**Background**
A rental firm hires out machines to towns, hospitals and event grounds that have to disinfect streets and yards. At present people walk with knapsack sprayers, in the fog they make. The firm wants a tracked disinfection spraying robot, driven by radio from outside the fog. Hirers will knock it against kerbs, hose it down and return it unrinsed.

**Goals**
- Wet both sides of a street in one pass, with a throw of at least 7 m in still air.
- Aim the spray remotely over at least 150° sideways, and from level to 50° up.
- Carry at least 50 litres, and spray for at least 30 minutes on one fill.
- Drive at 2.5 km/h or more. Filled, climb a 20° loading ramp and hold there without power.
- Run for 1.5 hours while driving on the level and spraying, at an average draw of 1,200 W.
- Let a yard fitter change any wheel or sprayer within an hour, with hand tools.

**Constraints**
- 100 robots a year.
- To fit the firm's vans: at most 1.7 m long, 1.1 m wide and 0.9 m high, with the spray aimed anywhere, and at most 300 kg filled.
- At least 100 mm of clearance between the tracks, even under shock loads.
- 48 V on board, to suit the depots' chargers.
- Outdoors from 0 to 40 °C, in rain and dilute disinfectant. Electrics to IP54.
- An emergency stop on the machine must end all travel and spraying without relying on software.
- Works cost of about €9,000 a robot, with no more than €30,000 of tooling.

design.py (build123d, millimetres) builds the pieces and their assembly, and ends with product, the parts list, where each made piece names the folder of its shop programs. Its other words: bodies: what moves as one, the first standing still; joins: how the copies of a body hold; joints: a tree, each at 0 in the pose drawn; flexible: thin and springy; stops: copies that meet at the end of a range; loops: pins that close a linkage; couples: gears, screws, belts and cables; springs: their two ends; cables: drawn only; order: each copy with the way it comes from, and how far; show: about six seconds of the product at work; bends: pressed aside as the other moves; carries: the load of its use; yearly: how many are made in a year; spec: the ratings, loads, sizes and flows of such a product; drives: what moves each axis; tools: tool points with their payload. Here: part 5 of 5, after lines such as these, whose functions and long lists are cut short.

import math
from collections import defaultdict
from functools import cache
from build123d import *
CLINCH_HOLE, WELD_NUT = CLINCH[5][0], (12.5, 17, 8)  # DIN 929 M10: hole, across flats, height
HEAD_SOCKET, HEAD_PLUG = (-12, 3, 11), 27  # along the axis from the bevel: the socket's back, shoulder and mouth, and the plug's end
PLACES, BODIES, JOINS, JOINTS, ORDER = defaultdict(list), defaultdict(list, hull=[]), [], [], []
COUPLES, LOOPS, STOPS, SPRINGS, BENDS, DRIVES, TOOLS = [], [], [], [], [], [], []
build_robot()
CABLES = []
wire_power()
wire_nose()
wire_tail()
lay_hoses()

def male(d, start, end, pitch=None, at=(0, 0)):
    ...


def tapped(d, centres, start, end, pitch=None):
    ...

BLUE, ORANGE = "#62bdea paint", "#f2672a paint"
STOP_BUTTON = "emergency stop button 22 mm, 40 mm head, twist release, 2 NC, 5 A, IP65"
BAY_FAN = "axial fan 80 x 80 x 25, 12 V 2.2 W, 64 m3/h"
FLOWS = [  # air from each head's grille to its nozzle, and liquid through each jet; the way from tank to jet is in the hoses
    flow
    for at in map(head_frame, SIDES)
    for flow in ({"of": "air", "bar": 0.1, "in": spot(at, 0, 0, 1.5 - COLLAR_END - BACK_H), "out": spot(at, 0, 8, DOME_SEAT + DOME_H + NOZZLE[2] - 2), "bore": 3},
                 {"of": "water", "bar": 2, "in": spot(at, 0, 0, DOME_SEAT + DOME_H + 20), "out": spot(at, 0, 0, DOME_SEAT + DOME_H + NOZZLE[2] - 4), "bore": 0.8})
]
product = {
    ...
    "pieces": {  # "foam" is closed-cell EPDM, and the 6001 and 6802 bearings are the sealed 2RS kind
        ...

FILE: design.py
        "Control board": {"folder": "control_board", "material": "FR4", "finish": "green"},
        "Motor controller": {"bought": "brushless motor controller 48 V, 20 A lasting, 50 A peak, with Hall inputs, adjustable torque limit and low-side brake output", "material": "aluminium", "finish": "black anodised aluminium", "grams": 650},
        "Converter": {"bought": "DC-DC converter 48 V to 12 V, 20 A, fused", "material": "aluminium", "finish": "aluminium", "grams": 420},
        "Contactor": {"bought": "DC contactor 100 A, 12 V coil, with precharge resistor", "material": "PA6-GF30", "finish": "black plastic", "grams": 220},
        "Fuse holder": {"bought": "two-way fuse holder with 80 A main fuse and 15 A charging fuse", "material": "PA6-GF30", "finish": "black plastic", "grams": 60},
        "Distribution block": {"bought": "distribution terminal block 100 A, three rails, with branch fuses and signal terminals", "material": "PA6-GF30", "finish": "black plastic", "grams": 110},
        "Radio": {"bought": "radio receiver and video link 2.4 GHz, 12 V 5 W", "material": "aluminium", "finish": "black anodised aluminium", "grams": 120},
        "Stop button body": {"bought": STOP_BUTTON, "material": "PA6", "finish": "black plastic", "grams": 36, "threads": [male(22, -13, 0, 1.5)]},
        "Stop button head": {"bought": STOP_BUTTON, "material": "PA6", "finish": "red plastic", "grams": 14},
        "Isolator": {"bought": "battery isolator switch 48 V 100 A, 22 mm neck", "material": "PA6", "finish": "red plastic", "grams": 140, "threads": [male(22, 0, 16, 1.5)]},
        "Charge socket": {"bought": "charging socket 48 V 20 A, keyed, with pilot contact, 22 mm, for a 10 A charger", "material": "zinc", "finish": "nickel", "grams": 30, "threads": [male(22, -22, 0, 1.5)]},
        "Head socket": {"bought": "circular panel socket M16, keyed, two contacts 60 V 12 A and four of 3 A, IP67", "material": "PA6", "finish": "black plastic", "grams": 9,
                        "threads": [male(16, HEAD_SOCKET[0], 0, 1.5), male(16, *HEAD_SOCKET[1:], 1.5)]},
        "Head plug": {"bought": "circular cable plug M16, keyed, two contacts 60 V 12 A and four of 3 A, for two leads, IP67", "material": "PA6", "finish": "black plastic", "grams": 8,
                      "threads": tapped(16, [(0, 0)], HEAD_SOCKET[1], HEAD_SOCKET[2] + 1, 1.5)},
        "Fan frame": {"bought": BAY_FAN, "material": "PBT-GF30", "finish": "black plastic", "grams": 44},
        "Fan rotor": {"bought": BAY_FAN, "material": "PBT-GF30", "finish": "dark grey plastic", "grams": 30},
        "Vent filter": {"bought": "louvred vent guard 80 mm with filter mat, IP54", "material": "ABS", "finish": "black plastic", "grams": 30},
        "Panel nut": {"bought": "panel nut M22 x 1.5", "material": "PA6", "finish": "black plastic", "grams": 3, "threads": tapped(22, [(0, 0)], 0, 6, 1.5)},
        "Wheel bearing inner ring": {"bought": "BEARING 6001"},
        "Wheel bearing outer ring": {"bought": "BEARING 6001"},
        "Pan bearing inner ring": {"bought": "BEARING 6802"},
        "Pan bearing outer ring": {"bought": "BEARING 6802"},
        "Drive bearing inner ring": {"bought": "ball bearing 6206-2RS, 30 x 62 x 16", "material": "bearing steel 100Cr6", "finish": "bright steel", "grams": 65},
        "Drive bearing outer ring": {"bought": "ball bearing 6206-2RS, 30 x 62 x 16", "material": "bearing steel 100Cr6", "finish": "bright steel", "grams": 135},
        "Shaft seal": {"bought": "rotary shaft seal 30 x 47 x 7, type AS, nbr", "material": "rubber", "finish": "black rubber", "grams": 15.8},
        "Bore circlip": {"bought": "bore circlip DIN 472 62 x 2, groove 65 x 2.15", "material": "spring steel", "finish": "blackened steel", "grams": 11, "flexible": True},
        "Shaft circlip": {"bought": "shaft circlip DIN 471 15 x 1, groove 14.3 x 1.1", "material": "spring steel", "finish": "blackened steel", "grams": 0.7, "flexible": True},
        "Pivot bush": {"bought": "flanged plain bush 16 x 18 x 12, flange 24, plastic", "material": "filled pa6 with solid lubricant", "finish": "dark grey plastic", "grams": 1.22},
        "Cross pin": {"bought": "slotted spring pin ISO 8752 5 x 24, heavy duty, 17.54 kN", "material": "spring steel", "finish": "blackened steel", "grams": 2.2},
        "Clinch nut M4": {"bought": "CLINCH M4"},
        "Clinch nut M5": {"bought": "CLINCH M5"},
        "Weld nut": {"bought": "hexagon weld nut DIN 929 M10, bare steel", "material": "mild steel S235", "finish": BLUE, "grams": 10, "threads": tapped(10, [(0, 0)], -1.15, WELD_NUT[2])},
        "Gland M12": {"bought": "GLAND M12", "finish": "black plastic"},
        "Gland nut M12": {"bought": "gland lock nut M12 x 1.5", "material": "brass", "finish": "nickel", "grams": 6, "threads": tapped(12, [(0, 0)], 0, 6, 1.5)},
        "Gland nut M16": {"bought": "gland lock nut M16 x 1.5", "material": "brass", "finish": "nickel", "grams": 8, "threads": tapped(16, [(0, 0)], 0, 6, 1.5)},
        "Washer M8": {"bought": "ISO7089 M8", "finish": "zinc steel"},
        "Lock nut M4": {"bought": "ISO10511 M4", "finish": "zinc steel"},
        "Lock nut M8": {"bought": "ISO10511 M8", "finish": "zinc steel"},
        "Lock nut M12": {"bought": "ISO10511 M12", "finish": "zinc steel"},
        "Thin nut M8": {"bought": "ISO4035 M8"},
        "Thin nut M12": {"bought": "ISO4035 M12"},
        "Button screw M3x6": {"bought": "ISO7380 M3x6 A2, with nylon locking patch", "material": "stainless steel 304", "finish": "stainless steel"},
        "Button screw M3x8": {"bought": "ISO7380 M3x8 A2, with nylon locking patch", "material": "stainless steel 304", "finish": "stainless steel"},
        "Button screw M4x6": {"bought": "ISO7380 M4x6 A2, with nylon locking patch", "material": "stainless steel 304", "finish": "stainless steel"},
        "Button screw M4x8": {"bought": "ISO7380 M4x8 A2, with nylon locking patch", "material": "stainless steel 304", "finish": "stainless steel"},
        "Button screw M4x10": {"bought": "ISO7380 M4x10 A2, with nylon locking patch", "material": "stainless steel 304", "finish": "stainless steel"},
        "Button screw M4x12": {"bought": "ISO7380 M4x12 A2, with nylon locking patch", "material": "stainless steel 304", "finish": "stainless steel"},
        "Button screw M4x16": {"bought": "ISO7380 M4x16 A2", "material": "stainless steel 304", "finish": "stainless steel"},
        "Button screw M5x8": {"bought": "ISO7380 M5x8 A2, with nylon locking patch", "material": "stainless steel 304", "finish": "stainless steel"},
        "Button screw M5x12": {"bought": "ISO7380 M5x12 A2, with nylon locking patch", "material": "stainless steel 304", "finish": "stainless steel"},
        "Button screw M6x12": {"bought": "ISO7380 M6x12, zinc flake, with nylon locking patch", "finish": "zinc steel"},
        "Button screw M6x16": {"bought": "ISO7380 M6x16, zinc flake, with nylon locking patch", "finish": "blackened steel"},
        "Boss screw": {"bought": "ISO7380 M6x16, zinc flake, with nylon locking patch", "finish": "zinc steel"},
        "Button screw M8x16": {"bought": "ISO7380 M8x16, zinc flake, with nylon locking patch", "finish": "zinc steel"},
        "Button screw M10x20": {"bought": "ISO7380 M10x20, zinc flake, with nylon locking patch", "finish": "blackened steel"},
        "Cap screw M3x12": {"bought": "ISO4762 M3x12, zinc flake, with nylon locking patch", "finish": "zinc steel"},
        "Cap screw M4x50": {"bought": "ISO4762 M4x50, zinc flake, with nylon locking patch", "finish": "zinc steel"},
        "Cap screw M6x35": {"bought": "ISO4762 M6x35, zinc flake, with nylon locking patch", "finish": "zinc steel"},
        "Cap screw M8x20": {"bought": "ISO4762 M8x20, zinc flake, with nylon locking patch", "finish": "zinc steel"},
        "Cap screw M8x35": {"bought": "ISO4762 M8x35, zinc flake, with nylon locking patch", "finish": "zinc steel"},
        "Shaft screw": {"bought": "ISO4762 M10x25, zinc flake, with nylon locking patch", "finish": "blackened steel"},
        "Bolt M10x25": {"bought": "ISO4017 M10x25, zinc flake, with nylon locking patch", "finish": "zinc steel"},
        "Post bolt": {"bought": "ISO4017 M8x55, zinc flake", "finish": "zinc steel"},
        "Tension screw": {"bought": "ISO4017 M12x160", "finish": "zinc steel"},
        "Battery bolt": {"bought": "ISO4017 M8x200, zinc flake, with nylon locking patch", "finish": "zinc steel"},
        "Tapping screw small": {"bought": "TAPPING 2.9x9.5 A2", "material": "stainless steel 304", "finish": "stainless steel"},
        "Set screw M4x8": {"bought": "ISO4026 M4x8 A2, with nylon locking patch", "material": "stainless steel 304", "finish": "stainless steel"},
    },
    "bodies": BODIES,
    "joins": JOINS,
    "joints": JOINTS,
    "stops": STOPS,
    "loops": LOOPS,
    "couples": COUPLES,
    "springs": SPRINGS,
    "bends": BENDS,
    "drives": DRIVES,
    "tools": TOOLS,
    "cables": CABLES,
    "order": ORDER,
    "carries": [{"on": ["Tank-1"], "newtons": 570}],  # 56 litres of solution, full to the neck
    "show": [
        {"light": True, "seconds": 0.4},
        {"move": {"right sprocket": 360, "left sprocket": 360, "right blower": 3600, "left blower": 3600, "right pan": 60, "left pan": 60, "right tilt": 22, "left tilt": 22}, "seconds": 2.4, "steady": True},
        {"move": {"right sprocket": 720, "left sprocket": 720, "right blower": 7200, "left blower": 7200, "right pan": -32, "left pan": -32, "right tilt": -20, "left tilt": -20}, "seconds": 2.4, "steady": True},
        {"move": {"right sprocket": 900, "left sprocket": 900, "right blower": 9000, "left blower": 9000, "right pan": 0, "left pan": 0, "right tilt": 0, "left tilt": 0}, "seconds": 1.2},
    ],
    # IP54 holds for the dry bay and for each unit outside it; the tank's bay is open at the port, and drained.
    "spec": {"grams": 187000, "volts": 48, "watts": 1200, "run_hours": 1.5, "ip": 54, "use": "vehicle, outdoor, wet", "flows": FLOWS},
}
